**Kick-off: desk-clamped monitor arm**

Office fitters and people working from home want large displays off the desktop, moved with one hand and staying where they are left. We will make a monitor arm for one display that clamps to the desk's rear edge. Plan for 30,000 a year, for indoor use.

**Display**
- 2 to 20 kg, with its centre of mass up to 50 mm in front of the mounting face.
- VESA hole patterns of 75 and 100 mm, M4 screws.
- One person must be able to hang it, lock it and take it off again.

**Movement**
- Reach of at least 500 mm from the first swivel axis to the mounting face.
- Display centre anywhere from 260 to 450 mm above the desktop, with the tilt unchanged as it rises.
- Tilt 45 degrees up and 15 down, swivel 75 degrees each way, landscape to portrait.
- No movement needs more than 50 N by hand.

**Desk**
- Tops 10 to 40 mm thick, not drilled. Desks stand against walls, so one person fits the clamp from above.
- The foot takes at most 150 mm of width and 110 mm of depth on the desk. The clamp stands at most 30 mm behind the edge.
- The display stays on the user's side of the rear edge.

**Cables**
- A mains cord and a video cable, each up to 7 mm thick, are held along the arm and can be changed later.
- One USB-A and one USB-C socket at desk level, fed from the computer.

**Strength and mass**
- No permanent set at 1.5 times the heaviest display.
- At most 4.5 kg without the display.

We are a die-casting and metalworking shop with its own moulding. Keep slides in the tools few. Assembly is by hand, with presses and simple holding jigs.

The designer's answer:

**What 20 kg does at full reach**

The display weighs 196 N. With a reach of about 580 mm and its centre 50 mm further out, it puts 124 N m on the first swivel. The arm's own weight brings that to about 134 N m. At the second swivel it is about 92 N m. When the upper arm stands square to the lower one, most of that twists the lower arm. 

**Holding the height**

A post with a sliding collar needs two hands, so the arm must balance the weight. A single swinging link would tilt the display as it rises. Two parallel links, 228 mm long and 28 mm apart, keep the tilt. They swing 37 degrees each way, which gives 2 × 228 × sin 37° = 274 mm of lift.

The spring lies diagonally between the links. A coil spring as thin as a 22 mm gas spring, with the same 30 % rise in force over 55 mm, would need about 64 turns of 4 mm wire. That is 256 mm when solid, and only 203 mm is left with the display down. So it is a gas spring of 1,250 N, made to order.

Its force cannot be changed, but its lever can. An M8 bolt moves the rear eye 30.5 mm along the elbow. With the links level, the rear eye then lies 4.9 to 34.8 mm below the front one. The spring is then 26 mm short of its full length and pushes with about 1,425 N. At the far end the lift is 1,425 × 34.8 / 224 = 221 N: 196 N for the display, which leaves 25 N for the head and links. The near end gives about 30 N, less than 2 kg and the head need, so both weights lie within the adjustment. The bolt leans 11 degrees to offset the spring's rise in force. Over the whole lift the spring works between 203 and 246 mm long, inside its 195 to 250 mm. Cast ribs stop the links first.

Disc springs outside the upper link add drag for what the balance leaves over. With the head straight, the upper link pulls about 2.5 kN. Over two bronze bushes of 8 mm bore, each touching its pin over about 3.9 mm, that is 41 MPa; a swivelled display loads one side more.

**Clamping from above**

A screw under the desk is ruled out, so a draw bolt pulls a C-shaped jaw upward. I put the bolt inside the hollow swivel post. At 6 N m it pulls 6 / (0.2 × 0.008) = 3.75 kN. Its lever to the middle of the jaw's back is 22.5 mm, so the 50 × 5 mm section sees about 405 MPa. In front of the post's collar the lever would be about 50 mm and the stress 900 MPa, while quenched and tempered C45 yields at about 490. Even as drawn, more than about 7 N m would bend the jaw, so its temper and a torque limit must be fixed before release. The price is that the arm must be lifted off to retighten the clamp.

With the whole arm out to one side, the load adds 134 N m over the 60 mm from the bolt to the pad's side edge, or 2.2 kN. The clamp's own squeeze covers that, and the 3.3 kN at 1.5 times the display; how much squeeze the rubber pad keeps as it creeps is to be tested.

**Two swivels and a limit**

Each post is 29.9 mm across and 42 mm long. It turns in a flanged acetal bush at the socket's mouth and a filled nylon sleeve at its end, 24 mm apart between the middles of their bearing lengths. At the base that makes 5.6 kN on each, about 14 MPa on the sleeve. A nylon-tipped screw stands in a groove of the post. It sets the drag and stops the arm lifting off. Two lugs of 90 degrees, one on the base's post and one in the arm's socket, leave the lower arm 180 degrees over the desk.

**A beam that twists**

A welded steel tube would resist the twist, but its bosses would need fixtures and machining after welding. A cast beam, open below, needs no core and takes the cables. Open channels are weak in twist, so zigzag ribs up to 5.2 mm thick, which reach 27 mm below the beam's top face, brace it. The beam rises at 38 degrees, which puts the display's centre 373 mm above the desk with the links level.

**Tilt and the display's hook**

The tilt axis lies 97.5 mm behind the display's centre, so 20 kg turns it with 19 N m. Friction alone would have to hold all of that. Two torsion springs of 3.5 mm wire, wound up 62 degrees, take about 7.5 N m at level. The rest peaks near 13 N m, with the display tilted part way up. Nine disc springs in three packs press the friction faces with 2.9 kN. I estimate 13 N m or slightly more from that. It leaves hardly any margin at 20 kg and is still to be tested.

Screwing the display straight to the arm would mean holding 20 kg while driving four screws. Instead a VESA plate goes on the display first. Its wings slide down into a receiver's hems until its tab carries the weight, and a knob locks it.

**Making 30,000 a year**

- The base, lower arm, elbow, links, knuckle, swivel link and yoke are pressure die-cast in A380 and powder coated. They are cored from hidden sides and have draft; only fits, seats, grooves and threads are machined. The elbow, knuckle and swivel link are each cored from three sides or more, so their tools need slides; whether these are few enough must be settled with the tool design.
- Receiver, VESA plate and bottom plate are stamped, each from one thickness. The jaw is bent soft from flat bar, then hardened.
- Pivot and swivel pins and the elbow's post are turned. Pivot screws and the thrust ring are headed, the tilt springs coiled, and the desk pad is cut from sheet. The adjusting block and tilt cup are sintered.
- Covers, clip, insert, post bushes and friction washers are moulded, with snaps that need no slides.
- We buy the gas spring, screws, disc springs, metal bushes, sleeves and two USB extension leads. The leads run through the foot, so there is no circuit board.

**Order of assembly**

The base takes its leads, draw bolt, jaw, bottom plate, pad, insert and clip. The post is pressed into the elbow, and the gas spring, adjusting bolt and thrust ring follow. A jig holds the spring compressed while both links are pinned. The head is built separately, with its tilt springs wound up in a jig, and then bolted to the knuckle. The user clamps the base, drops on both arms, fits the drag screws, turns the lift up to its strongest, hangs the display and then sets the lift to suit it.

**Check against the brief**

- Display of 2 to 20 kg: met by calculation; the balance over the whole lift is to be tested.
- VESA 75 and 100: met, with 5 mm holes for M4 at both spacings. Hanging and locking by one person: to be tested with the heaviest display. It is done with the arm at its top stop, where the spring holds it if the lift has been turned up first.
- Reach: met, 582 mm with the links level and about 537 mm at both ends of the lift.
- Height: met, 236 to 510 mm. The tilt stays constant.
- Tilt: range met, 50 degrees up and 20 down; whether the heaviest display stays there is to be tested. Portrait: met, once the display is high enough to clear the desktop.
- Swivel: met, 90 degrees each way. Low down with the elbow bent square, the display meets the lower arm on one side; opening the elbow clears it. With the arm straight and the display turned 90 degrees, its back lies 52.5 mm to the tilt axis plus 45 mm, or 97.5 mm, beside the arm's centre line, and the arm's half width is 25 mm.
- Hand force: missed in part. Lifting takes an estimated 30 N at the heavy end. Swinging the straight arm stays under 50 N only if the friction coefficient in the base's bearings is below 50 × 0.63 / (2 × 5,600 × 0.015) = 0.19, before any drag is set. That must be measured, and the forces to swivel and to turn to portrait worked out. Tilting takes an estimated 100 N or so at the top edge near both ends of the weight range, since the springs' wind-up is fixed. The tilt needs stronger springs with an adjustable wind-up, so that less friction will hold; their size must be worked out and will enlarge the barrel. To be tested.
- Desk thickness: met, with an opening of 8.5 to 45.5 mm. Fitting from above: met in part. The bolt is turned from above, but the desk must first be pulled out from the wall, since the jaw's lower leg has to pass behind its edge. A folding leg would avoid that, but its hinge must carry the clamp's whole pull: will the buyer accept moving the desk?
- Foot: met, 132 × 99 mm on the desk. Behind the edge: met, 25 mm.
- Display on the user's side: missed in part. The elbow turns all round, so with the lower arm along the edge the upper arm can fold behind it. The draw bolt then sees an estimated 6.5 kN, the jaw's back bends for good under about 700 MPa and the foot leans 2 to 3 degrees on its pad. Lugs at the elbow and a shorter swing at the base must prevent this; both angles have to be worked out with the display's width and cost sideways reach.
- Cables: met, with 8.5 mm under the beam's ribs and more than 7.5 mm beside the lower link's keel. To change them, the upper cover pulls off and the lower one has two screws.
- USB sockets: met, one of each in the foot's sides, 11 mm above the desktop, on 1.8 m leads to the computer.
- Mass: about 3.9 kg by estimate as drawn; to be added up again with the changes named here.
- 1.5 times the load: missed locally. The base's post sees about 60 MPa in plain bending at the rated load, at its root and at its groove. At the overload, though, I estimate over 200 MPa in the skin of its root fillet, in the cable arches of the foot's back wall and in the lower link's keel. A380 yields at about 160. The swivel pin's pressed seat also yields at its bore. The post, arches and keel need more metal, with the post's bearings and the cable cover widened to suit, and the pin needs a longer seat, since a thicker wall does not relieve a press fit. All four must stay below yield at the overload, and the mass limit leaves 0.6 kg for them, the elbow's lugs and the tilt springs together. No section should yield through; a load test must show it.

**The model still folds behind the desk**

None of these changes is in the model that follows. The elbow's lugs, the base's shorter swing, the stronger castings, the tilt springs and the jaw's temper and torque limit hold up its release; the buyer's answer on moving the desk must come before tools are ordered.

design.py (build123d, millimetres) builds the pieces and their assembly, and ends with product, the parts list, where each made piece names the folder of its shop programs. Its other words: bodies: what moves as one, the first standing still; joins: how the copies of a body hold; joints: a tree, each at 0 in the pose drawn; stops: copies that meet at the end of a range; loops: pins that close a linkage; couples: gears, screws, belts and cables; springs: their two ends; order: each copy with the way it comes from, and how far; show: about six seconds of the product at work; stands: false if it is held, hung or bolted down; mounted: what a wall, door or bench holds; tube: a soft hose that may be pinched shut; carries: the load of its use; yearly: how many are made in a year; spec: the ratings, loads, sizes and flows of such a product; tolerances: datums, sizes and fits that matter, by piece. Part 1 of 2:

FILE: design.py
"""Gas-spring monitor arm with a desk clamp and two USB sockets, for one display of 2 to 20 kg."""
from math import cos, radians, sin, tan

from build123d import *


BASE_Z, ARM_TURN, ELBOW_TURN, DROOP, HEAD_TURN = 43.5, 3.5, 88.5, 15, -4
SWING, LIFT, TILT_UP, TILT_DOWN, SWIVEL = 90, 37, 50, 20, 90  # travel in degrees, each way

# Base: z = 0 at its rim, the desk lies toward +y
FOOT_W, FOOT_BACK, FOOT_FRONT, FOOT_R, FOOT_H = 132, -25, 79, 12, 22
FOOT_FALL, BEVEL_W, BEVEL_H, NOSE_H, NOSE_IN = 2, 18, 5, 13, 5
BLOCK_W, BLOCK_BACK, BLOCK_FRONT, BLOCK_R, BLOCK_H = 60, -37, 24, 18, 47
COLLAR_D, COLLAR_Z = 42, 50.5
DRAW_SEAT, NUT_ROOF, DRAW_L = 61.4, 53.4, 65  # the draw bolt's floor inside the post
ROOF_Z, HAUNCH, PLATE_Z, PLATE_T, PAD_T = 43, 4, 1, 1.5, 3
PLATE_SCREWS = [(x, y) for x in (-50, 50) for y in (-2, 56)]
INSERT_W, INSERT_L, INSERT_Y, INSERT_Z = 52, 21, 50, 18.5
PLATE_INSET, PAD_INSET = 3.5, 6
INSERT_PEG = 15
USB_Y, USB_Z, USB_W, USB_TOP = 28, 7.5, 14.5, 11.5
USB_BACK, LEAD_X, LEAD_Z, LEAD_D = 43, 34, 4.5, 4.5
BACK_WALL, ARCH_R = 7, 3  # beside the block, the foot's back wall carries a sideways load over the leads' arches
CLIP_W, CLIP_FRONT, CLIP_BACK, CLIP_Z, CLIP_TOP, CLIP_CORNER = 46, -31, -45, 2.5, 44.5, 2
CLIP_T, CLIP_SLIT = 1.7, 6.8  # its fingers spring open for a mains cord
JAW_T, JAW_W, JAW_BACK, JAW_REACH, JAW_R, JAW_CORNER = 5, 50, -25, 47, 3, 4
JAW_H, JAW_TOP_REACH, JAW_PLAY = 60, 11, 1.2
JAW_SHUT, JAW_OPEN = 8.5, 45.5  # for desks of 10 to 45, with travel left to squeeze the pad

# Swivels at base and elbow
POST_D, POST_L, GROOVE_D, GROOVE_W = 29.9, 42, 26, 6
SOCKET_D, SOCKET_L, FLANGE_T, DRAG_Z = 34, 42, 2, 20
POST_SEAT_D, POST_HEAD_L, POST_BORE, INTERFERENCE = 30, 18, 22, 0.04
POST_FLOOR_T, POST_HOLE, POST_THREAD, POST_BOSS = 6, 6.6, 15, 13  # an M6 screw draws the elbow's post onto its seat
POST_FILLET, SWING_LUG_H = 4, 10.5  # at the root and on the end of the base's post
POST_BUSH_D, POST_BUSH_WALL, POST_BUSH_L, POST_BUSH_DRAFT = SOCKET_D + 0.35, 1.95, 14, 0.6  # tight over its whole length
GROOVE_CUTTER = 25  # its sweep also forms the cable clip's catch

# Lower arm: x along it, z = 0 at the lower boss's end
ARM_L, ARM_H, ARM_SLOPE, ARM_TOP = 187, 223.5, 38, 66
BOSS_D, BEAM_W, FACET_W, BEAM_H, BEAM_WALL, ARM_DRAFT, ARM_EDGE = 45, 44.4, 2.8, 38, 4.2, 0.75, 0.8
RIB_X, RIB_T, RIB_DEPTH, COVER_SCREW_X = (26, 59, 92, 125, 158), 5.2, 27, (45.5, 144.5)

# Elbow and links: x toward the display, z = 0 at the elbow's lower face
PIVOT_X, PIVOT_Z, PIVOT_GAP, LINK_L = 29, 71.5, 28, 228
ELBOW_H, ELBOW_BACK_H, ELBOW_SLOPE, HORN_R = 85, 49.5, 44, 28
TONGUE, PAD, SLOT = 15, 16.8, 7.2  # half widths: at the lower pivots, at the upper ones, between the cheeks
PAD_D, SEAT_DEPTH = 17.6, 8.5  # the faces round the pivots
END_PLAY, BUSH_D, BUSH_L = 0.2, 10, 4.5
UPPER_TOP, UPPER_CREASE, UPPER_RIM, UPPER_HALF = 14.5, -12.5, -24.5, 24.8
LOWER_TOP, LOWER_BELLY, LOWER_HALF, WEB = 10, -14, 20.8, 2.5
LOWER_WALL, END_WEB = 4.2, 4.5  # they carry the twist of a swivelled display
SPOT_D, JOURNAL_D, PIVOT_HEAD_L, PIVOT_THREAD = 13.5, 7.95, 6, 7.5
PIVOT_KEY, PIVOT_KEY_DEPTH = 4, 3.3
PIVOT_STEP_D, PIVOT_STEP_L = 6, 1  # the upper pins' ends carry disc springs
PIVOT_BLANK, SHIM_D, SHIM_T = 5.35, 12, 1  # a shim spreads the pivot screw's preload and covers its thread's run-out
STOP_X, STOP_W = 18, 25  # the lift's stop ribs, from the pivots
COVER_FROM, COVER_TO, COVER_H, COVER_HALF, COVER_T = 50, 167, 13, 15.5, 1.5  # a mains cord and a video cable pass beside the keel
HOOK_X, HOOK_Y, HOOK_W, HOOK_T, BARB = (76, 142), 9, 8, 1.6, 0.8
BOLT_X, BOLT_SEAT, BOLT_WELL = 11, 65, 15.2
BOLT_LEAN = 11  # offsets the gas spring's rise in force, so that a display floats at every height
BOLT_L, BOLT_HOLE, ROOF_T = 45, 8.3, 3
RING_D, RING_H, RING_Z, RING_KEY, RING_WEB, RING_HOLE = 15, 4, 5.05, 7, 0.8, 6.8  # the M15 x 1 thrust ring on the bolt's head
RING_THREAD = (3.5, 9.5)  # from the bolt's seat
SLIDER_W, SLIDER_H, SLIDER_BACK, FORK_DROP, EYE = 14, 9, 6, 5.5, 12.5
LEVER_TRAVEL, LEVER_SET = 30.5, 3  # the block's travel for 2 to 20 kg, and its place for 3.3 kg
FRONT_EYE = (-4.5, -11)  # from the front upper pivot
GAS_L, GAS_STROKE, GAS_TUBE, GAS_NECK = 250, 55, 108, 17
EYE_BORE, EYE_BUSH_L, DOWEL_HOLE = 8, 6, 5.97  # bushed eyes on pressed 6 mm pins

# Head
KNUCKLE_X, KNUCKLE_D, KNUCKLE_TOP, KNUCKLE_H = 38.5, 32, 5, 26
PIN_D, PIN_HEAD_L, PIN_BUSH_D, PIN_BUSH_L = 18, 18, 20, 16
PIN_TIGHT, PIN_FREE, PIN_L, PIN_THREAD = PIN_D + 0.025, PIN_D - 0.08, PIN_BUSH_L + 1, 16
PIN_STEP_D = 12  # carries the swivel's disc spring
NECK_H, TILT_X, TILT_Z, BARREL_D, BARREL_W = 22.5, 52.5, 14, 42, 47
YOKE_W, YOKE_X, RIB_W, RIB_H = 65, 30.5, 15, 1.6
BARREL_WEB, EAR_DRAFT = 2.2, 1.2
TILT_BORE, TILT_BOLT_L, HUB_END, HUB_WASHER_T = 8.2, 60, -13, 2
TILT_PACKS, TILT_NESTED = 3, 3  # packs of nested disc springs, set face to face
CUP_KEY, CUP_HOLE, CUP_POCKET, CUP_FLOOR, CUP_RIM = 21, 21.2, 16.3, 3, 13.5
WASHER_D, WASHER_T, SPIGOT_D = 41, 1.5, 16  # friction washers
WIRE, COIL_R, COIL_PITCH, COILS, SEAT_ANGLE, WIND_UP = 3.5, 14.5, 3.7, 5, -115, 62  # tilt springs
SHORT_LEG, LONG_LEG, COIL_Y = 13, 25, 4.1
COIL_ANGLE = 360 * COILS + SEAT_ANGLE
RECEIVER_W, RECEIVER_H, RECEIVER_T, RECEIVER_R = 118, 120, 2.5, 3.5
HEM_LOW, HEM_TOP = -56, 45  # the hems stop short of the plate's corners
HEM_GAP, LIP = 3, 8
FLARE_Y, FLARE_L, FLARE_ANGLE, FLARE_R = 48, 8, 15, 2.5  # the lips open at the top to catch the wings
RECEIVER_FLAT, SPIGOT_HOLE = RECEIVER_W - 2 * RECEIVER_T - HEM_GAP, SPIGOT_D + 0.4
VESA_W, VESA_T, VESA_R, VESA_Z, TAB_W, TAB_H = 115, 2.5, 2.5, 13, 28, 13.5
VESA_CORNER, VESA_HOLE, VESA_BORE = 5, 5, 20
VESA_HOLES = [(x * p / 2, y * p / 2) for p in (100, 75) for x in (-1, 1) for y in (-1, 1)]  # VESA MIS-D 100 and 75
WING_W, WING_ROOT, WING_TIP, WING_SLOT, WING_LEAD = 56, 33.5, 55.1, 3, (4, 12)
KNOB_Y, KNOB_D, KNOB_H = -51, 14, 7.5
KNOB_L, STANDOFF_D, STANDOFF_L, LOCK_HOLE = 15, 7.1, 10, 6  # the knob runs through a standoff into the VESA plate

# DIN 2093 disc springs as fitted: bore, outside, thickness and what is left of the cone
PIVOT_DISC = (6.2, 12.5, 0.7, 0.05)  # series A, free cone 0.3
SWIVEL_DISC = (12.2, 25, 0.7, 0.35)  # series C, free cone 0.9
TILT_DISC = (8.2, 16, 0.9, 0.1)  # series A, free cone 0.35
ROTATE_DISC = (16.3, 31.5, 1.25, 0.4)  # series B, free cone 0.9
PIVOT_DISC_H, SWIVEL_DISC_H, ROTATE_DISC_H = (t + cone for _, _, t, cone in (PIVOT_DISC, SWIVEL_DISC, ROTATE_DISC))

# The display, which is only the load: z = 0 on its VESA face
DISPLAY_W, DISPLAY_H, DISPLAY_Y, DISPLAY_EDGE, DISPLAY_SEAM = 552, 332, -4, 30, -82

X, Y, Z = Vector(1, 0, 0), Vector(0, 1, 0), Vector(0, 0, 1)
ADD, CUT, KEEP = Mode.ADD, Mode.SUBTRACT, Mode.INTERSECT
SIDES = (1, -1)
TAP_DRILL = {4: 3.3, 5: 4.2, 6: 5, 8: 6.8}


# ---------------------------------------------------------------- features
def slope(angle):
    return tan(radians(angle))


def turned(point, angle):
    a = radians(angle)
    return point[0] * cos(a) - point[1] * sin(a), point[0] * sin(a) + point[1] * cos(a)


def both(half):
    """A symmetric outline from its right half."""
    return [*half, *[(-p[0], *p[1:]) for p in reversed(half) if p[0]]]


def rect(x, y, w, h, *r):
    return [(x + i * w / 2, y + j * h / 2, *r) for i, j in ((-1, -1), (1, -1), (1, 1), (-1, 1))]


def hexagon(key):
    return [turned((key / 3**0.5, 0), 60 * k) for k in range(6)]


def up(z):
    return Plane.XY.offset(z)


def outline(points):
    """A sketch through the points; a third number is that corner's radius."""
    clockwise = sum(a[0] * b[1] - a[1] * b[0] for a, b in zip(points, [*points[1:], points[0]])) < 0
    with BuildSketch() as sketch:
        Polygon(*[p[:2] for p in points[::-1 if clockwise else 1]], align=None)
        for x, y, r in (p for p in points if len(p) > 2):
            fillet(sketch.vertices().sort_by_distance((x, y))[0], r)
    return sketch.face()


def prism(plane, points, height, draft=0, mode=ADD):
    """Extrudes an outline up or down from a plane, narrowing by its draft."""
    face, way = outline(points), Z * abs(height)
    solid = Solid.extrude_taper(face, way, draft) if draft else Solid.extrude(face, way)
    add(plane * (solid if height > 0 else solid.mirror(Plane.XY)), mode=mode)


def across(plane, points, half, draft=0, mode=ADD):
    """Extrudes an outline to both sides of a plane."""
    with BuildPart() as solid:
        prism(plane, points, half, draft)
        mirror(about=plane)
    add(solid.part, mode=mode)


def peg(at, way, d, length, draft=0):
    plane = Plane(at, z_dir=way)
    return Solid.make_cone(d / 2, d / 2 - length * slope(draft), length, plane) if draft else Solid.make_cylinder(d / 2, length, plane)


def boss(at, way, d, length, draft=0, mode=ADD):
    add(peg(at, way, d, length, draft), mode=mode)


def hole(at, way, d, length, draft=0):
    boss(at, way, d, length, draft, CUT)


def tapped(at, way, d, length):
    hole(at, way, d, length)
    hole(at, way, TAP_DRILL[d], length + d / 2)


def spun(points, at=(0, 0, 0), mode=ADD):
    """Revolves (radius, z) points about an upright axis."""
    add(Pos(at) * Solid.revolve(Plane.XZ * outline(points), 360, Axis.Z), mode=mode)


def hex_socket(z, key, depth):
    prism(up(z), hexagon(key), -depth, mode=CUT)


def edges_above(builder, z):
    return [e for e in builder.edges() if e.bounding_box().min.Z > z]


# ---------------------------------------------------------------- base and clamp
FOOT_TOP = Plane((0, 0, FOOT_H), X, (0, slope(FOOT_FALL), 1))
DESK_Z = PLATE_Z - PLATE_T - PAD_T
POST_TOP = COLLAR_Z + POST_L
LEAD_TOP = LEAD_Z + LEAD_D / 2 + 0.2
GROOVE_Z = FLANGE_T + DRAG_Z  # from the post's shoulder
CATCH_Y = CLIP_FRONT + 1.8 - GROOVE_CUTTER / 2
PLATE_HOLES, PAD_HOLES = ([(0, 0, 15)] + [(*p, d) for p in PLATE_SCREWS] for d in (4.8, 10))


def foot_plan(inset, front):
    x, r = FOOT_W / 2 - inset, FOOT_R - inset
    return both([(x, FOOT_BACK + inset, r), (x, front, r)])


def trim_to_crown(wall):
    crown = both([(FOOT_W / 2 + 1, -40), (FOOT_W / 2 + 1, -BEVEL_H - wall), (FOOT_W / 2 - BEVEL_W, -wall)])
    across(Plane(FOOT_TOP.origin, X, -FOOT_TOP.y_dir), crown, 100, mode=KEEP)


def base_room():
    """The hollow under the foot, between its ribs and bosses"""
    with BuildPart() as room:
        prism(up(0), foot_plan(3, FOOT_FRONT - NOSE_IN - 3), FOOT_H, 2)
        trim_to_crown(4)
        fillet(edges_above(room, 1), 1)
        walls = [rect(0, -8, BLOCK_W + 1, 2 * (BLOCK_FRONT + 8), BLOCK_R)]
        for s in SIDES:
            walls += [rect(s * 20, 48, 4.5, 64), rect(s * 50, 28, 4.5, 110), rect(s * (USB_BACK + 12), USB_Y, 31, 26, 3), rect(s * 40, FOOT_BACK, 22, 2 * BACK_WALL)]
        for wall in walls:
            prism(up(FOOT_H), wall, PLATE_Z - FOOT_H, 2, CUT)
        for x, y in PLATE_SCREWS:
            hole((x, y, FOOT_H), -Z, 9.2, FOOT_H - PLATE_Z, 1.7)
        guide = JAW_W / 2 + JAW_PLAY
        prism(up(0), both([(guide, JAW_BACK - JAW_PLAY, 1.2), (guide, JAW_TOP_REACH + JAW_PLAY, 2), (15, BLOCK_FRONT - 4, 6)]), ROOF_Z, 1.2)  # guides the jaw
        haunch = [(JAW_BACK - 2, ROOF_Z - HAUNCH - 2), (JAW_BACK + HAUNCH, ROOF_Z), (JAW_BACK - 2, ROOF_Z)]
        across(Plane.YZ, haunch, guide, mode=CUT)  # a haunch behind the jaw's bend and two ribs before its end stiffen the roof under the post
        for s in SIDES:
            prism(up(ROOF_Z), rect(s * 8, JAW_TOP_REACH + JAW_PLAY + 5, 4, 10), -8, 3, CUT)
        boss((0, 0, ROOF_Z), Z, 20, NUT_ROOF - ROOF_Z, 3)
        for s in SIDES:  # pockets for the USB sockets and ways out for their leads
            prism(up(0), rect(s * (USB_BACK + 9.5), USB_Y, 19.6, 19, 1), USB_TOP + 1, 1)
            prism(up(0), rect(s * FOOT_W / 2, USB_Y, 12, USB_W + 1.4), USB_TOP, 3)
            prism(up(0), rect(s * USB_BACK, USB_Y, 12, LEAD_D + 2), LEAD_TOP, 3)
            with BuildPart() as arch:
                prism(up(0), rect(s * (LEAD_X + 0.5), FOOT_BACK, LEAD_D + 2.5, 2 * BACK_WALL + 2), LEAD_TOP, 3)
                fillet(arch.edges().filter_by(Axis.Y).group_by(Axis.Z)[-1], ARCH_R)
    return room.part


def swing_lug(middle):
    """The sector of a stop lug; the base's and the arm's together fill what the swing leaves of a turn."""
    return [(0, 0), *[turned((POST_D, 0), middle + s * (180 - SWING) / 2) for s in SIDES]]


def base_casting():
    half = BLOCK_W / 2
    with BuildPart() as base:
        for z, front in ((0, FOOT_FRONT - NOSE_IN), (NOSE_H, FOOT_FRONT)):
            with BuildSketch(up(z)):
                add(outline(foot_plan(z * slope(1.5), front)))
        loft(ruled=True)
        prism(up(NOSE_H), foot_plan(NOSE_H * slope(1.5), FOOT_FRONT), FOOT_H, 1.5)
        trim_to_crown(0)
        across(Plane.YZ, [(FOOT_FRONT + 2.5, NOSE_H), (FOOT_FRONT + 2.5, 25), (FOOT_FRONT - 16, 25)], FOOT_W, mode=CUT)
        fillet(edges_above(base, NOSE_H + 0.01), 1.2)
        with BuildPart() as block:
            prism(up(0), both([(half, BLOCK_BACK, 2), (half, BLOCK_FRONT, BLOCK_R)]), BLOCK_H + 1, 1)
            across(Plane.XZ, both([(half + 1, 0), (half + 1, BLOCK_H - 3.5), (half - 8, BLOCK_H)]), 50, mode=KEEP)
            fillet(edges_above(block, BLOCK_H - 5), 1)
        fillet([e for e in base.edges(Select.NEW) if e.center().Z > 1], 1.5)
        boss((0, 0, BLOCK_H - 1), Z, COLLAR_D, COLLAR_Z - BLOCK_H + 1, 2)
        fillet(base.edges(Select.NEW), 1.2)
        r = POST_D / 2
        spun([(0, 0), (r + POST_FILLET + 0.6, 0), (r + 1.8, 1.8), (r + 0.9, POST_FILLET + 0.5), (r + 0.4, POST_L - 2), (r - 0.7, POST_L), (0, POST_L)], (0, 0, COLLAR_Z))
        with BuildPart():  # this lug keeps the lower arm over the desk
            boss((0, 0, POST_TOP), Z, POST_D - 1.4, SWING_LUG_H, 2)
            prism(up(POST_TOP), swing_lug(90), SWING_LUG_H, 2, KEEP)
        hole((0, 0, POST_TOP + SWING_LUG_H), -Z, 18.8, POST_TOP + SWING_LUG_H - DRAW_SEAT, 1.5)  # the draw bolt is turned through the post
        hole((0, 0, DRAW_SEAT), -Z, 8.5, DRAW_SEAT - NUT_ROOF, 3)
        dovetail = both([(CLIP_W / 2 + 1.5, CLIP_BACK), (CLIP_W / 2 + 1.5, CLIP_FRONT - 3.5), (CLIP_W / 2 + 3.1, CLIP_FRONT - 1.9), (CLIP_W / 2 + 3.1, CLIP_FRONT + 0.6)])
        prism(up(BLOCK_H), dovetail, CLIP_Z - BLOCK_H, 0.75, CUT)
        prism(up(CLIP_Z), rect(0, CLIP_FRONT - 6, CLIP_W - 8, 10), -CLIP_Z, 2, CUT)  # lets the cables out below the clip
        prism(up(FOOT_H), rect(0, INSERT_Y, INSERT_W + 1.6, INSERT_L + 0.8, 4), INSERT_Z - FOOT_H, 3, CUT)
        hole((0, INSERT_Y, INSERT_Z), -Z, INSERT_PEG, 3)
        add(base_room(), mode=CUT)
        for s in SIDES:  # the cheeks run on below the foot
            prism(up(0), rect(s * (half - 2.6), BLOCK_BACK + 4.8, 4, 8, 1), DESK_Z, 3)
    return base.part


def post_skin():
    """The journal with the drag screw's groove, measured from its shoulder."""
    r, g = POST_D / 2, GROOVE_W / 2
    return [(r, GROOVE_Z - g), (GROOVE_D / 2, GROOVE_Z - g), (GROOVE_D / 2, GROOVE_Z + g), (r, GROOVE_Z + g), (r, POST_L - 1)]


def make_base():
    with BuildPart() as base:
        add(base_casting())
        spun([(POST_D / 2, 0, POST_FILLET), *post_skin(), (POST_D, POST_L), (POST_D, 0)], (0, 0, COLLAR_Z), CUT)
        with BuildSketch(up(CLIP_TOP)), Locations((0, CATCH_Y)):
            SlotCenterToCenter(10, GROOVE_CUTTER)
        extrude(amount=-GROOVE_W, mode=CUT)
        hole((0, 0, 0), Z, 9, DRAW_SEAT)
        for x, y in PLATE_SCREWS:
            tapped((x, y, PLATE_Z), Z, 4, 8)
    return base.part


def make_insert():
    r = INSERT_PEG / 2 + 0.2
    with BuildPart() as insert:
        prism(up(INSERT_Z), rect(0, INSERT_Y, INSERT_W, INSERT_L, 3.7), 3, 1)
        split(bisect_by=FOOT_TOP, keep=Keep.BOTTOM)
        spun([(r, 0), (r - 0.03, -3), (r - 0.6, -4.5), (r - 1.6, -4.5), (r - 1.8, 0)], (0, INSERT_Y, INSERT_Z))  # peg
    return insert.part


def sole(inset):
    """Outline of the bottom plate and the pad, notched for the jaw."""
    x, back, notch = FOOT_W / 2 - inset, FOOT_BACK + inset, JAW_BACK + JAW_T + JAW_R + 0.5
    return both([(JAW_W / 2 + JAW_PLAY, notch, 1), (JAW_W / 2 + JAW_PLAY, back, 1), (x, back, 9), (x, FOOT_FRONT - NOSE_IN - inset, 9)])


def make_bottom_plate():
    with BuildPart() as plate:
        prism(up(0), sole(PLATE_INSET), PLATE_T)
        for x, y, d in PLATE_HOLES:
            hole((x, y, 0), Z, d, PLATE_T)
    return plate.part


def make_pad():
    with BuildPart() as pad:
        prism(up(0), sole(PAD_INSET), PAD_T)
        for x, y, d in PAD_HOLES:
            hole((x, y, 0), Z, d, PAD_T)
    return pad.part

def make_jaw():
    inner, big, under = JAW_BACK + JAW_T, JAW_R + JAW_T, JAW_H - JAW_T
    side = [(JAW_REACH, 0), (JAW_BACK, 0, big), (JAW_BACK, JAW_H, big), (JAW_TOP_REACH, JAW_H), (JAW_TOP_REACH, under), (inner, under, JAW_R), (inner, JAW_T, JAW_R), (JAW_REACH, JAW_T)]
    with BuildPart() as jaw:
        across(Plane.YZ, side, JAW_W / 2)
        fillet(jaw.edges().filter_by(Axis.Z).group_by(Axis.Y)[-1], JAW_CORNER)
        hole((0, 0, JAW_H), -Z, 8, JAW_T)  # the draw bolt's thread
    return jaw.part

def make_clip():
    x, y, t, top = CLIP_W / 2 + 1.3, CLIP_FRONT + 0.4, CLIP_T, CLIP_TOP - 0.1
    with BuildPart() as clip:
        prism(up(top), both([(x + 1.6, y), (x + 1.6, y - 2.2), (x, y - 3.8), (x, CLIP_BACK, 8)]), CLIP_Z - top, 0.75)
        for room in (both([(x - t, y - t, 1.5), (x - t, CLIP_BACK + t, 8 - t)]), rect(0, CLIP_BACK, CLIP_SLIT, 10)):
            prism(up(CLIP_Z), room, top - CLIP_Z, 0.55, CUT)
        fillet([e for e in clip.edges() if e.length < 3 and abs(e.center().X) < CLIP_SLIT], CLIP_CORNER)
        across(Plane.YZ, [(y - 1, top), (y - 1, top - 7), (y + 0.95, top - 0.6), (y + 1, top)], 4)  # barb
    return clip.part


# ---------------------------------------------------------------- lower arm
BEAM = Plane((0, 0, ARM_TOP), (1, 0, slope(ARM_SLOPE)), (-slope(ARM_SLOPE), 0, 1))  # its top face
BEAM_END = Plane(BEAM.origin, Y, BEAM.x_dir)
WAIST_Z = ARM_TOP + (ARM_L - BOSS_D / 2) * slope(ARM_SLOPE)  # the upper boss is widest here
COVER_DEPTH = BEAM_H - 2.5
SOCKETS = [(Vector(0, 0, 0), Z, -X), (Vector(ARM_L, 0, ARM_H), -Z, X)]  # mouth, way in, side of the drag screw


def under_beam(x, y, depth):
    return Vector(x, y, ARM_TOP + x * slope(ARM_SLOPE) - depth / cos(radians(ARM_SLOPE)))


COVER_SCREWS = [under_beam(x, 0, COVER_DEPTH) for x in COVER_SCREW_X]


def beam_rib(a, b, t, depth, corner=()):
    """Leaves an upright rib from a to b in the channel, t thick at its root and as deep as given."""
    way, middle = Vector(b) - Vector(a), (Vector(a) + Vector(b)) / 2
    with BuildPart() as rib:
        prism(Plane((middle.X, middle.Y, under_beam(*b, 0).Z), way, Z), rect(0, 0, way.length + t, t, *corner), -58, 1)
        split(bisect_by=BEAM.offset(-depth), keep=Keep.TOP)
    add(rib.part, mode=CUT)


def arm_room():
    """The beam's open channel, between its zigzag ribs and screw pads"""
    half = BEAM_W / 2 - BEAM_WALL
    with BuildPart() as room:
        across(BEAM_END, both([(half, -BEAM_H - 1), (half - 0.7, -BEAM_WALL, 2)]), 300)
        across(Plane.XZ, [(15, 0), (ARM_L, 0), (ARM_L, ARM_H), (18, ARM_H)], BEAM_W, mode=KEEP)
        boss((ARM_L, 0, ARM_H - SOCKET_L - 40), Z, 2 * half + 0.8, 35, 1.5)
        hole((0, 0, 0), Z, BOSS_D - 2 * ARM_TOP * slope(ARM_DRAFT), 100, -ARM_DRAFT)
        hole((ARM_L, 0, ARM_H), -Z, BOSS_D - 1, SOCKET_L + 5, 1.5)
        prism(up(ARM_H), rect(ARM_L, 0, 32.5, 60), -SOCKET_L - 5, 1, CUT)
        nodes = [(x, half * (-1) ** k) for k, x in enumerate(RIB_X)]
        for a, b in zip(nodes, nodes[1:]):
            beam_rib(a, b, RIB_T, RIB_DEPTH)
        for node in nodes:
            hole(under_beam(*node, RIB_DEPTH) - Z * 4, Z, 8, 48, -1)
        for x in COVER_SCREW_X:
            beam_rib((x - 7, 0), (x + 1, 0), 9, COVER_DEPTH, [4.4])
    return room.part


def lower_arm_casting():
    half, k = BEAM_W / 2, slope(ARM_DRAFT)
    with BuildPart() as arm:
        across(BEAM_END, both([(half - BEAM_H * slope(1), -BEAM_H), (half, 0, ARM_EDGE)]), 300)
        prism(up(0), rect(ARM_L / 2, 0, ARM_L, BOSS_D), ARM_H, mode=KEEP)
        spun([(0, -60), (BOSS_D / 2 - 60 * k, -60), (BOSS_D / 2, 0), (BOSS_D / 2 - (ARM_H - WAIST_Z) * k, ARM_H - WAIST_Z), (0, ARM_H - WAIST_Z)], (ARM_L, 0, WAIST_Z))
        across(BEAM_END, both([(half - FACET_W, -BEAM_H), (half - FACET_W + 30, 50)]), 300, mode=KEEP)  # the facets along its lower edges
        with BuildPart() as lower_boss:
            boss((0, 0, 0), Z, BOSS_D - 2 * ARM_TOP * k, 100, -ARM_DRAFT)
            split(bisect_by=BEAM, keep=Keep.BOTTOM)
            fillet(edges_above(lower_boss, 1), ARM_EDGE)
        add(arm_room(), mode=CUT)
        with BuildPart(mode=CUT):
            boss((0, 0, 0), Z, SOCKET_D - 0.6, 90, 0.6)
            split(bisect_by=BEAM.offset(-BEAM_WALL), keep=Keep.BOTTOM)
            with BuildPart(mode=CUT):  # this lug meets the base's at both ends of the swing
                prism(up(POST_L - FLANGE_T), swing_lug(180), 25, -2)
                split(bisect_by=up(SOCKET_L + 0.5), keep=Keep.TOP)
                hole((0, 0, SOCKET_L), Z, 20.5, 25, 2)
                prism(up(SOCKET_L), rect(-12, 0, 9, 8, 1), 15, 2, CUT)
        hole((ARM_L, 0, ARM_H), -Z, SOCKET_D - 0.6, SOCKET_L + 1, ARM_DRAFT)
    return arm.part


def make_lower_arm():
    with BuildPart() as arm:
        add(lower_arm_casting())
        for mouth, way, side in SOCKETS:
            hole(mouth, way, SOCKET_D, SOCKET_L)
            hole(mouth + way * DRAG_Z, side, 5, BOSS_D)
        for at in COVER_SCREWS:
            tapped(at, BEAM.z_dir, 4, 8)
    return arm.part


def make_post_bush():
    """Its mouth clears the fillet of the base's post. The wall is even, so pressing it in leaves the bore parallel. The flange seats at z = 0"""
    b, a, k, end = POST_BUSH_D / 2, POST_BUSH_D / 2 - POST_BUSH_WALL, slope(POST_BUSH_DRAFT), -POST_BUSH_L
    with BuildPart() as bush:
        spun([(a + FLANGE_T * k, FLANGE_T, POST_FILLET), (COLLAR_D / 2, FLANGE_T), (COLLAR_D / 2, 0), (b, 0), (b + end * k, end), (a + end * k, end)])
        chamfer(bush.edges().filter_by(GeomType.CIRCLE).group_by(Axis.Z)[0].sort_by(SortBy.RADIUS)[-1], 0.5)
    return bush.part


def make_lower_cover():
    """Closes the channel and leaves a gap for the cables at each end; origin at its lower screw"""
    span, w = (COVER_SCREWS[1] - COVER_SCREWS[0]).length, BEAM_W - 2 * BEAM_WALL - 1
    with BuildPart() as cover:
        prism(up(-2), rect(span / 2, 0, span + 20, w, 4), 4.5, 2)
        across(Plane.YZ, both([(w / 2 - 2.1, 0, 0.8), (w / 2 - 1.9, 5)]), 200, mode=CUT)
        for x in (0, span):
            hole((x, 0, 0), -Z, 5, 2)
    return cover.part


# ---------------------------------------------------------------- elbow
ELBOW_TOP = Plane((-BOSS_D / 2, 0, ELBOW_BACK_H), Y, (-slope(ELBOW_SLOPE), 0, 1))
ELBOW_PIVOTS = [(PIVOT_X, PIVOT_Z), (PIVOT_X, PIVOT_Z - PIVOT_GAP)]
POST_TIGHT, POST_FLOOR = POST_SEAT_D + INTERFERENCE, POST_HEAD_L - 0.4  # the seat's floor as cast
ADJUST = Plane((BOLT_X, 0, BOLT_SEAT), (1, 0, slope(BOLT_LEAN)), (-slope(BOLT_LEAN), 0, 1))  # the adjusting bolt's seat
EYE_TOP = -ROOF_T - SLIDER_H


def on_bolt(x, z):
    """A place in the elbow's side view, measured from the adjusting bolt's seat, across and along its axis."""
    point = ADJUST.from_local_coords((x, 0, z))
    return point.X, point.Z


def shim_seats(x, z):
    for s in SIDES:
        hole((x, s * TONGUE, z), -s * Y, SHIM_D + 0.5, SHIM_T, 5)


def cheek_slot(side, back, front):
    """The slot between two cheeks, which widens from back to front."""
    wide = SLOT + abs(front - back) * slope(1)
    with BuildPart() as slot:
        across(Plane.XZ, side, wide)
        across(Plane.XY, [(back, -SLOT), (front, -wide), (front, wide), (back, SLOT)], 100, mode=KEEP)
    return slot.part


def elbow_slot():
    back, edge = -SLIDER_BACK - 0.05, RING_D / 2 + 2.5
    heel, roof = on_bolt(back, EYE_TOP - LEVER_TRAVEL), on_bolt(back, -ROOF_T)
    side = [heel, (20, heel[1] - 0.2), (24, 15), (45, 6), (70, 6), (70, 95), (PIVOT_X, 95), (PIVOT_X, ELBOW_H - 3.6), on_bolt(edge, 11.5), on_bolt(edge, -ROOF_T), roof]
    with BuildPart() as slot:
        add(cheek_slot(side, roof[0], 70))
        pocket = both([(3, POST_HEAD_L + POST_THREAD - 0.25, 1), (3, roof[1] - 0.15, 1)])  # over the post's screw, between the two rails that the block runs on
        prism(Plane.YZ.offset(15), pocket, -18.5, 1)
    return slot.part


def elbow_room():
    """The post's socket, and the hollows that rise from it on both sides of the screw's boss"""
    with BuildPart() as room:
        boss((0, 0, POST_FLOOR), Z, POST_SEAT_D - 1.3, 50, 1)
        hole((PIVOT_X, -30, PIVOT_Z), Y, 2 * HORN_R + 7, 60)
        hole((0, 0, POST_FLOOR), Z, POST_BOSS, 50, -1)
        prism(up(POST_FLOOR), rect(0, 0, BOSS_D, 3.5), 50, -1, CUT)
        wall = -SLIDER_BACK - 3.5
        across(ADJUST, [(wall, -8.5), (wall + 20, -28.5), (wall + 20, 28.5), (wall, 8.5)], 60, mode=CUT)
        split(bisect_by=ELBOW_TOP.offset(-4), keep=Keep.BOTTOM)
        boss((0, 0, 0), Z, POST_SEAT_D - 0.6, POST_FLOOR, 1)
        boss((0, 0, POST_FLOOR), Z, 4.6, 10, 2)
    return room.part


def bolt_well():
    """An upright core within the leaning well."""
    return peg((BOLT_X - 2, 0, ELBOW_H), -Z, BOLT_WELL - 5, ELBOW_H - BOLT_SEAT - 1, 1.5)


def elbow_casting():
    front = PIVOT_X + 10
    with BuildPart() as elbow:
        boss((0, 0, 0), Z, BOSS_D, ELBOW_H)
        across(Plane.XZ, [(0, 30), (17, 46), (0, 75)], BOSS_D / 2 - 2, 1)
        for s in SIDES:  # room for the upper link's horns
            hole((PIVOT_X, s * 25, PIVOT_Z), -s * Y, 2 * HORN_R + 2.6, 25 - TONGUE, 2)
        across(Plane.XZ, [(0, 14), (17, 14), (34, 25, 1), (34, 34), (front, 38, 8), (front, ELBOW_H, 10), (0, ELBOW_H)], TONGUE, 1)
        with BuildPart():
            boss((PIVOT_X, 0, PIVOT_Z), Y, PAD_D, PAD, 2)
            mirror(about=Plane.XZ)
        for s in SIDES:  # pockets under the horns
            prism(Plane.XZ.offset(s * (TONGUE + 0.1)), [(3, 60, 2), (18.5, 60, 2), (18.5, 81, 2), (13.5, 81, 2), (1, 69, 2)], -s * 4.3, 8, CUT)
        split(bisect_by=ELBOW_TOP, keep=Keep.BOTTOM)
        fillet([e for e in elbow.edges().filter_by(GeomType.ELLIPSE) if e.center().X < -2], 0.7)
        shim_seats(*ELBOW_PIVOTS[1])
        add(elbow_slot(), mode=CUT)
        add(elbow_room(), mode=CUT)
        add(bolt_well(), mode=CUT)
    return elbow.part


def make_elbow():
    with BuildPart() as elbow:
        add(elbow_casting())
        hole((0, 0, 0), Z, POST_SEAT_D, POST_HEAD_L)
        hole((0, 0, POST_HEAD_L), Z, 6, POST_THREAD + 2)
        for d, z in zip((RING_D - 1, RING_D, BOLT_WELL), (0, *RING_THREAD)):
            hole(ADJUST.from_local_coords((0, 0, z)), ADJUST.z_dir, d, 25)
        hole(ADJUST.origin, -ADJUST.z_dir, BOLT_HOLE, BOLT_L + 1)
        for (x, z), d in zip(ELBOW_PIVOTS, (8, 6)):
            hole((x, -PAD, z), Y, d, 2 * PAD)
    return elbow.part


def make_elbow_post():
    """Origin at the elbow's lower face, the journal toward +z"""
    r, journal = POST_TIGHT / 2, POST_D / 2
    with BuildPart() as post:
        spun([(r, -0.6), (journal, 0), *post_skin(), (journal - 1, POST_L), (0, POST_L), (0, -POST_HEAD_L), (r - 0.5, -POST_HEAD_L), (r, 1.5 - POST_HEAD_L)])
        hole((0, 0, POST_FLOOR_T - POST_HEAD_L), Z, POST_BORE, POST_L + POST_HEAD_L)
        hole((0, 0, -POST_HEAD_L), Z, POST_HOLE, POST_FLOOR_T)
    return post.part


def make_thrust_ring():
    """Screwed down on the adjusting bolt's head with thread lock, it takes the gas spring's upward thrust. The bolt's key passes through it"""
    r = RING_D / 2
    with BuildPart() as ring:
        spun([(RING_HOLE / 2, 0), (r - 0.6, 0), (r, 0.6), (r, RING_H - 0.6), (r - 0.6, RING_H), (RING_HOLE / 2, RING_H)])
        hex_socket(RING_H, RING_KEY, RING_H - RING_WEB)
    return ring.part


FORK = [(x, y, r) for y, x, r in both([(SLIDER_W / 2, -SLIDER_BACK, 1), (SLIDER_W / 2, EYE + 6, 0.5), (3.3, EYE + 6, 0.5), (3.3, EYE - 7, 1)])]
FORK_STEP = EYE - 5.5


def make_slider():
    """Nut and fork for the gas spring's rod; origin at the foot of its thread"""
    with BuildPart() as slider:
        prism(up(-FORK_DROP), FORK, FORK_DROP + SLIDER_H)
        prism(up(0), rect(0, 0, 2 * FORK_STEP, SLIDER_W), -FORK_DROP, mode=CUT)
        hole((0, 0, 0), Z, 8, SLIDER_H)
        hole((EYE, -SLIDER_W / 2, 0), Y, DOWEL_HOLE, SLIDER_W)
    return slider.part


# ---------------------------------------------------------------- links: origin at the rear pivot, x along them
UPPER_SECTION = both([(UPPER_HALF - 1.4, UPPER_RIM), (UPPER_HALF, UPPER_CREASE), (UPPER_HALF - 0.6, UPPER_TOP, 2.5)])
UPPER_FACE, LOWER_FACE = PAD + END_PLAY + 1, TONGUE + END_PLAY + 1  # where the bushes' flanges seat


def upper_room():
    inner, roof = UPPER_HALF - 2.9, UPPER_TOP - WEB
    stop = LOWER_TOP - PIVOT_GAP * cos(radians(LIFT))  # the ribs meet the lower link at both ends of the lift
    with BuildPart() as room:
        across(Plane.YZ, both([(inner, UPPER_RIM), (inner - 0.9, roof, 1)]), 300)
        for x, way in ((12, -1), (LINK_L + 7, 1)):  # the top ends short of the horns
            prism(up(roof - 1.5), rect(x + way * 25, 0, 50, 2 * (inner - 0.95)), WEB + 2, 1.5)
        for s in SIDES:
            for x, rib in ((0, STOP_X), (LINK_L, LINK_L - STOP_X)):
                prism(up(UPPER_TOP + 1), rect(x, s * (UPPER_FACE + 4.2), 18, 10, 1), -UPPER_TOP - 10, 1, CUT)
                prism(up(UPPER_TOP + 1), rect(rib, s * (UPPER_FACE + 5.1), STOP_W, 10, 1), stop - UPPER_TOP - 1, 1, CUT)
        prism(up(UPPER_TOP), rect(19.5, 0, 14, 2 * inner), -END_WEB, 10, CUT)
    return room.part


def upper_side():
    with BuildSketch(Plane.XZ) as side:
        Polygon((-40, UPPER_TOP), (-40, UPPER_RIM), (LINK_L + 1, UPPER_RIM), (LINK_L + 21, UPPER_TOP), align=None)
        with BuildSketch(mode=KEEP):
            Circle(HORN_R)
            Rectangle(300, 2 * HORN_R, align=(Align.MIN, Align.CENTER))
        corners = side.vertices()
        fillet(corners.group_by(Axis.Y)[-1], 6)
        fillet(corners.group_by(Axis.Y)[0], 8)
    return side.sketch


def upper_link_casting():
    with BuildPart() as link:
        extrude(upper_side(), UPPER_HALF, both=True)
        across(Plane.YZ, UPPER_SECTION, 300, mode=KEEP)
        add(upper_room(), mode=CUT)
    return link.part


def make_upper_link():
    with BuildPart() as link:
        add(upper_link_casting())
        for x in (0, LINK_L):
            prism(up(SEAT_DEPTH), rect(x, 0, 30, 2 * UPPER_FACE), -40, mode=CUT)
            hole((x, -UPPER_HALF, 0), Y, BUSH_D, 2 * UPPER_HALF)
            for s in SIDES:
                hole((x, s * (UPPER_FACE + BUSH_L), 0), s * Y, SPOT_D, 5)
    return link.part


LOWER_SECTION = both([(LOWER_HALF - 0.5, LOWER_BELLY, 6.5), (LOWER_HALF, LOWER_TOP)])
HOOKS, HOOK_CATCH = [(x, s) for x in HOOK_X for s in SIDES], WEB - 0.05
ROD_LOW, ROD_WAY = Vector(53, 0, -9.7), Vector(1, 0, slope(8.8))  # the lowest that the gas spring's rod lies in the link


def lower_room():
    inner, floor = LOWER_HALF - LOWER_WALL, LOWER_BELLY + END_WEB
    with BuildPart() as room:
        across(Plane.YZ, both([(inner - 0.5, floor, 5), (inner, LOWER_TOP)]), 300)
        prism(up(floor + 1), rect(128, 0, 120, 25, 4), WEB - END_WEB - 1, 10)
        boss(ROD_LOW, ROD_WAY, 11.6, 42)
        ends = [rect(x, 0, 32, 2 * inner - 1.2, 5) for x in (2.5, LINK_L + 4)]
        for window in (*ends, rect(15, 0, 18, SLIDER_W + 2, 2), rect(36, 0, 42, 12.6, 6), rect(106, 0, 40, 17, 3)):  # for the fork, rod and tube
            prism(up(floor + 5), window, -END_WEB - 12, 1.2)
        for x in (0, LINK_L):
            for s in SIDES:
                prism(up(LOWER_BELLY), rect(x, s * (LOWER_FACE + 4.2), 24, 10, 1), 30, 1, CUT)
        for x, s in HOOKS:
            prism(up(LOWER_BELLY), rect(x, s * (HOOK_Y - 0.5), HOOK_W + 1, HOOK_T + 1.4), WEB)
    return room.part


def lower_side():
    with BuildSketch(Plane.XZ) as side:
        with Locations((LINK_L / 2, 0)):
            SlotCenterToCenter(LINK_L, 2 * LOWER_TOP)
        Polygon((0, 0), (0, -LOWER_TOP), (18, LOWER_BELLY + 1.5), (20, LOWER_BELLY), (LINK_L - 14, LOWER_BELLY), (LINK_L - 12.5, LOWER_BELLY + 1.5), (LINK_L, -LOWER_TOP), (LINK_L, 0), align=None)
    return side.sketch


def lower_link_casting():
    with BuildPart() as link:
        extrude(lower_side(), LOWER_HALF, both=True)
        across(Plane.YZ, LOWER_SECTION, 300, mode=KEEP)
        boss(ROD_LOW - ROD_WAY * 2, ROD_WAY, 22, 40, 3)  # the keel under the rod ties the rear cheeks together
        add(lower_room(), mode=CUT)
    return link.part


def make_lower_link():
    with BuildPart() as link:
        add(lower_link_casting())
        for x in (0, LINK_L):
            prism(up(-SEAT_DEPTH), rect(x, 0, 42, 2 * LOWER_FACE, 6), 40, mode=CUT)
            hole((x, -LOWER_HALF, 0), Y, BUSH_D, 2 * LOWER_HALF)
    return link.part


def cover_windows():
    """Under the hooks' barbs"""
    with BuildPart() as windows:
        for x, s in HOOKS:
            y = HOOK_Y + HOOK_T / 2
            with BuildPart():
                across(Plane.YZ.offset(x), [(s * (y - 0.8), -COVER_H), (s * (y + 1.9), -COVER_H), (s * (y + 1.1), HOOK_CATCH + BARB), (s * (y + BARB), HOOK_CATCH + BARB), (s * y, HOOK_CATCH), (s * (y - 0.7), COVER_T - COVER_H)], HOOK_W)
                prism(up(-COVER_H), rect(x, s * y, HOOK_W + 1.3, 10), 20, 3, KEEP)
    return windows.part


def trough_room():
    with BuildPart() as room:
        across(Plane.YZ, both([(COVER_HALF - 2.1 - COVER_T, COVER_T - COVER_H, 0.8), (COVER_HALF - COVER_T, 0)]), 200)
    return room.part


def make_upper_cover():
    """A cable trough. Its barbs are ramped both ways, so that it pulls off to take the cables; z = 0 where it meets the lower link."""
    floor, catch = COVER_T - COVER_H, HOOK_CATCH
    with BuildPart() as cover:
        across(Plane.YZ, both([(COVER_HALF - 2.5, -COVER_H, 2), (COVER_HALF - 0.05, -1.2), (COVER_HALF, 0)]), 200)
        across(Plane.XZ, [(COVER_FROM, 0), (COVER_FROM + 7, -COVER_H), (COVER_TO - 7, -COVER_H), (COVER_TO, 0)], 20, mode=KEEP)
        add(trough_room(), mode=CUT)
        add(cover_windows(), mode=CUT)
        inner, outer = HOOK_Y - HOOK_T / 2, HOOK_Y + HOOK_T / 2
        hook = [(inner - 0.8, floor), (outer - 0.7, floor), (outer, catch), (outer + BARB, catch + BARB), (outer + BARB - 0.05, catch + BARB + 0.3), (outer - 0.3, catch + 3.2), (inner + 0.2, catch + 3.2)]
        for x, s in HOOKS:
            with BuildPart():
                across(Plane.YZ.offset(x), [(s * y, z) for y, z in hook], HOOK_W / 2)
                prism(up(floor), rect(x, s * HOOK_Y, HOOK_W, 8), 20, 1, KEEP)
    return cover.part


def make_pivot_screw():
    """Its head is the lower link's journal, since the gas spring leaves no room for a through pin. Fitted with thread lock; origin under the head."""
    r, h = JOURNAL_D / 2, PIVOT_HEAD_L
    with BuildPart() as screw:
        spun([(0, h), (r, h, 0.4), (r, 0), (PIVOT_BLANK / 2, 0, 0.2), (PIVOT_BLANK / 2, -SHIM_T), (3, -SHIM_T), (3, 0.6 - PIVOT_THREAD), (2.4, -PIVOT_THREAD), (0, -PIVOT_THREAD)])
        hex_socket(h, PIVOT_KEY, PIVOT_KEY_DEPTH)
    return screw.part


PIVOT_PIN_L, PIVOT_PIN_THREAD = 2 * (UPPER_FACE + BUSH_L + PIVOT_DISC_H), 9.5

def make_pivot_pin():
    """Carries the upper link. A screw seats tight on each end and presses a disc spring against the link; origin at its middle"""
    with BuildPart() as pin:
        Cylinder(JOURNAL_D / 2, PIVOT_PIN_L - 2 * PIVOT_STEP_L)
        chamfer(pin.edges().filter_by(GeomType.CIRCLE), 0.4)
        Cylinder(PIVOT_STEP_D / 2, PIVOT_PIN_L)
        for s in SIDES:
            tapped(s * Z * PIVOT_PIN_L / 2, -s * Z, 4, PIVOT_PIN_THREAD)
    return pin.part


# ---------------------------------------------------------------- head: origin of the knuckle at the front upper pivot
KNUCKLE_PIVOTS = [(0, 0), (0, -PIVOT_GAP)]
KNUCKLE_LOW, KNUCKLE_SEAT = KNUCKLE_TOP - KNUCKLE_H, KNUCKLE_TOP - PIN_BUSH_L - 0.5
PIN_END = PIN_L + 0.5 + SWIVEL_DISC_H

def knuckle_slot():
    end = KNUCKLE_X - 9
    with BuildPart() as slot:
        add(cheek_slot([(end, 1), (10, 1.5), (10, 15), (-50, 15), (-50, -45), (12, -45), (12, -32), (end - 7, -25), (end, -24)], end, -50))
        spun([(0, 5), (13, 5), (13, KNUCKLE_SEAT + 4), (15.5, KNUCKLE_SEAT + 2), (16, -30), (0, -30)], (KNUCKLE_X, 0, 0), CUT)
    return slot.part


def knuckle_bore():
    return peg((KNUCKLE_X, 0, KNUCKLE_TOP), -Z, PIN_BUSH_D - 0.6, KNUCKLE_TOP - KNUCKLE_SEAT, 1.5)


def knuckle_recess():
    """Hides the swivel's screw"""
    return peg((KNUCKLE_X, 0, KNUCKLE_SEAT - 45), Z, 28.8, 45, 2)


def knuckle_casting():
    side = [(KNUCKLE_X, KNUCKLE_TOP - 0.3), (12, KNUCKLE_TOP - 0.3), (0, 12.5, 9), (-16, -3, 10), (-10, -21), (-10, -38, 9), (10, -38, 9), (KNUCKLE_X - 6, KNUCKLE_LOW + 0.3), (KNUCKLE_X, KNUCKLE_LOW + 0.3)]
    with BuildPart() as knuckle:
        across(Plane.XZ, side, TONGUE, 1)
        boss((KNUCKLE_X, 0, KNUCKLE_LOW), Z, KNUCKLE_D, KNUCKLE_H)
        for s in SIDES:
            boss((0, 0, 0), s * Y, PAD_D, PAD, 2)
        shim_seats(*KNUCKLE_PIVOTS[1])
        add(knuckle_slot(), mode=CUT)
        add([knuckle_bore(), knuckle_recess()], mode=CUT)
    return knuckle.part


def make_knuckle():
    with BuildPart() as knuckle:
        add(knuckle_casting())
        hole((KNUCKLE_X, 0, KNUCKLE_LOW), Z, PIN_BUSH_D, KNUCKLE_H)
        for (x, z), d in zip([*KNUCKLE_PIVOTS, FRONT_EYE], (8, 6, DOWEL_HOLE)):
            hole((x, -PAD, z), Y, d, 2 * PAD)
    return knuckle.part


def make_swivel_pin():
    """Its screw clamps a washer tight on the stepped end. Origin at the swivel link's lower face, the journal toward +z"""
    tight, free = PIN_TIGHT / 2, PIN_FREE / 2
    with BuildPart() as pin:
        spun([(0, -PIN_HEAD_L), (tight - 0.5, -PIN_HEAD_L), (tight, 1.5 - PIN_HEAD_L), (tight, -0.6), (free, 0), (free, PIN_L - 0.5), (free - 0.5, PIN_L), (0, PIN_L)])
        boss((0, 0, 0), Z, PIN_STEP_D, PIN_END)
        tapped((0, 0, PIN_END), -Z, 8, PIN_THREAD)
    return pin.part


SEAT_R = COIL_R + WIRE / 2
LUG_TOP = [(11, -8), (22, -7)]  # the yoke's stop lug runs in the barrel's opening
STOP_ANGLE = -74  # the edge of the barrel's web that ends the tilt downward
LUG_BOTTOM = [turned((r, 0), STOP_ANGLE + TILT_DOWN) for r in (13.6, 30)]
DISCS_Y, PACK_H = HUB_END - HUB_WASHER_T - CUP_FLOOR, TILT_NESTED * TILT_DISC[2] + TILT_DISC[3]
NECK_R, PIN_SEAT = KNUCKLE_D / 2 + 0.2, PIN_HEAD_L + 0.2


def barrel_room():
    """Pockets for the tilt springs and the opening for their legs, from the tilt axis"""
    top = [turned(p, TILT_UP) for p in LUG_TOP]
    opening = [top[0], top[1], (30, -5), turned((SEAT_R, 23), SEAT_ANGLE), turned((SEAT_R, 5), SEAT_ANGLE), (0, 0)]
    with BuildPart() as room:
        with BuildPart():
            prism(Plane.XZ, opening, BARREL_W + 10, -1)
            mirror(about=Plane.XZ)
            across(Plane.XZ, [(0, 0), turned((30, 0), STOP_ANGLE), turned((30, 0), SEAT_ANGLE)], BARREL_WEB, 1, CUT)
        for s in SIDES:
            boss((0, s * BARREL_W / 2, 0), -s * Y, BARREL_D - 6, BARREL_W / 2 - BARREL_WEB, 2)
        for s, end in ((1, BARREL_W / 2 + 2), (-1, -HUB_END)):
            hole((0, 0, 0), s * Y, 24, end, 1.5)
    return room.part


def neck_pocket():
    with BuildPart() as pocket:
        prism(up(0), rect(19.5, 0, 21, KNUCKLE_D - 12, 1.5), NECK_H - 3.5, 2)
        hole((0, 0, NECK_H), -Z, PIN_D + 11, NECK_H, 2)  # the wall round the pressed pin
    return pocket.part


def swivel_link_casting():
    r, axis = NECK_R, Vector(TILT_X, 0, TILT_Z)
    with BuildPart() as link:
        for way, h in ((Z, NECK_H - TILT_Z), (-Z, TILT_Z)):
            boss((0, 0, TILT_Z), way, 2 * r, h, 1)
            prism(Plane((0, 0, TILT_Z), X, way), [(0, -r), (TILT_X - 8, -r), (TILT_X - 8, r), (0, r)], h, 1)
        for s in SIDES:  # stop the swivel against the knuckle's sides
            with BuildPart():
                prism(up(0), rect(TONGUE + 7, s * (r - 3.1), 14, 5.6), -5.8, 1)
                across(Plane.XZ, [(TONGUE, 0), (TONGUE, -5.8), (TONGUE + 4, -5.8), (TONGUE + 13, 0)], r, mode=KEEP)
        boss(axis - Y * BARREL_W / 2, Y, BARREL_D, BARREL_W)
        add(Pos(axis) * barrel_room(), mode=CUT)
        boss(axis + Y * BARREL_W / 2, Y, SPIGOT_D, WASHER_T - 0.3, 2)  # centres the friction washer
        add(neck_pocket(), mode=CUT)
        hole((0, 0, 0), Z, PIN_D - 0.6, PIN_HEAD_L + 0.6, 1.5)
        for s in SIDES:
            hole(axis + s * Y * (BARREL_W / 2 + 2), -s * Y, TILT_BORE - 0.3, BARREL_W / 2 + 2, 1.2)
    return link.part


def make_swivel_link():
    with BuildPart() as link:
        add(swivel_link_casting())
        hole((0, 0, 0), Z, PIN_D, PIN_SEAT)
        hole((TILT_X, -BARREL_W, TILT_Z), Y, TILT_BORE, 2 * BARREL_W)
    return link.part


EAR_Y = BARREL_W / 2 + WASHER_T
SPIGOT_L, SPIGOT_THREAD = WASHER_T + RECEIVER_T + ROTATE_DISC_H, 18


def yoke_room():
    """Between the ears. The friction face is square to the tilt axis, so the other ear has the draft of both."""
    r, wide = BARREL_D / 2 + 0.5, 44 * slope(2 * EAR_DRAFT)
    with BuildPart() as room:
        boss((0, -YOKE_W, 0), Y, 2 * r, 2 * YOKE_W)
        across(Plane.XZ, [(-r, -60), (SEAT_R, -60), (SEAT_R, 0), (10, 0), (10, 60), (-r, 60)], YOKE_W)
        across(up(0), [(-22, EAR_Y), (-22, -EAR_Y - wide / 2), (22, -EAR_Y + wide / 2), (22, EAR_Y)], 60, mode=KEEP)
        with BuildPart(mode=CUT):
            across(Plane.XZ, [*LUG_TOP, *reversed(LUG_BOTTOM)], BARREL_WEB)
            across(up(0), [(5, -BARREL_WEB + 0.7), (24, -BARREL_WEB), (24, BARREL_WEB), (5, BARREL_WEB - 0.7)], 30, mode=KEEP)
    return room.part


def yoke_pockets():
    face = Plane((YOKE_X, 0, 0), Y, -X)
    with BuildPart() as pockets:
        for s in SIDES:
            prism(face, rect(s * (YOKE_W / 4 + 6.5), 0, YOKE_W / 2 - 19, BARREL_D - 8, 2), 13, 3)
        hole((YOKE_X - 14, 0, 0), X, WASHER_D + 1.5, 14, 3)  # a ring for the friction washer
        boss((YOKE_X, 0, 0), -X, WASHER_D - 7.5, 13, 3)
        hole((YOKE_X - 14, 0, 0), X, SPIGOT_D + 3.5, 14, 3)
        hole((0, -YOKE_W, 0), Y, BARREL_D + 8, 2 * YOKE_W)
    return pockets.part


def yoke_plan(half):
    return [(0, half), (-40, half - 40 * slope(2)), (-40, 40 * slope(2) - half), (0, -half), (40, 40 * slope(2) - half), (40, half - 40 * slope(2))]
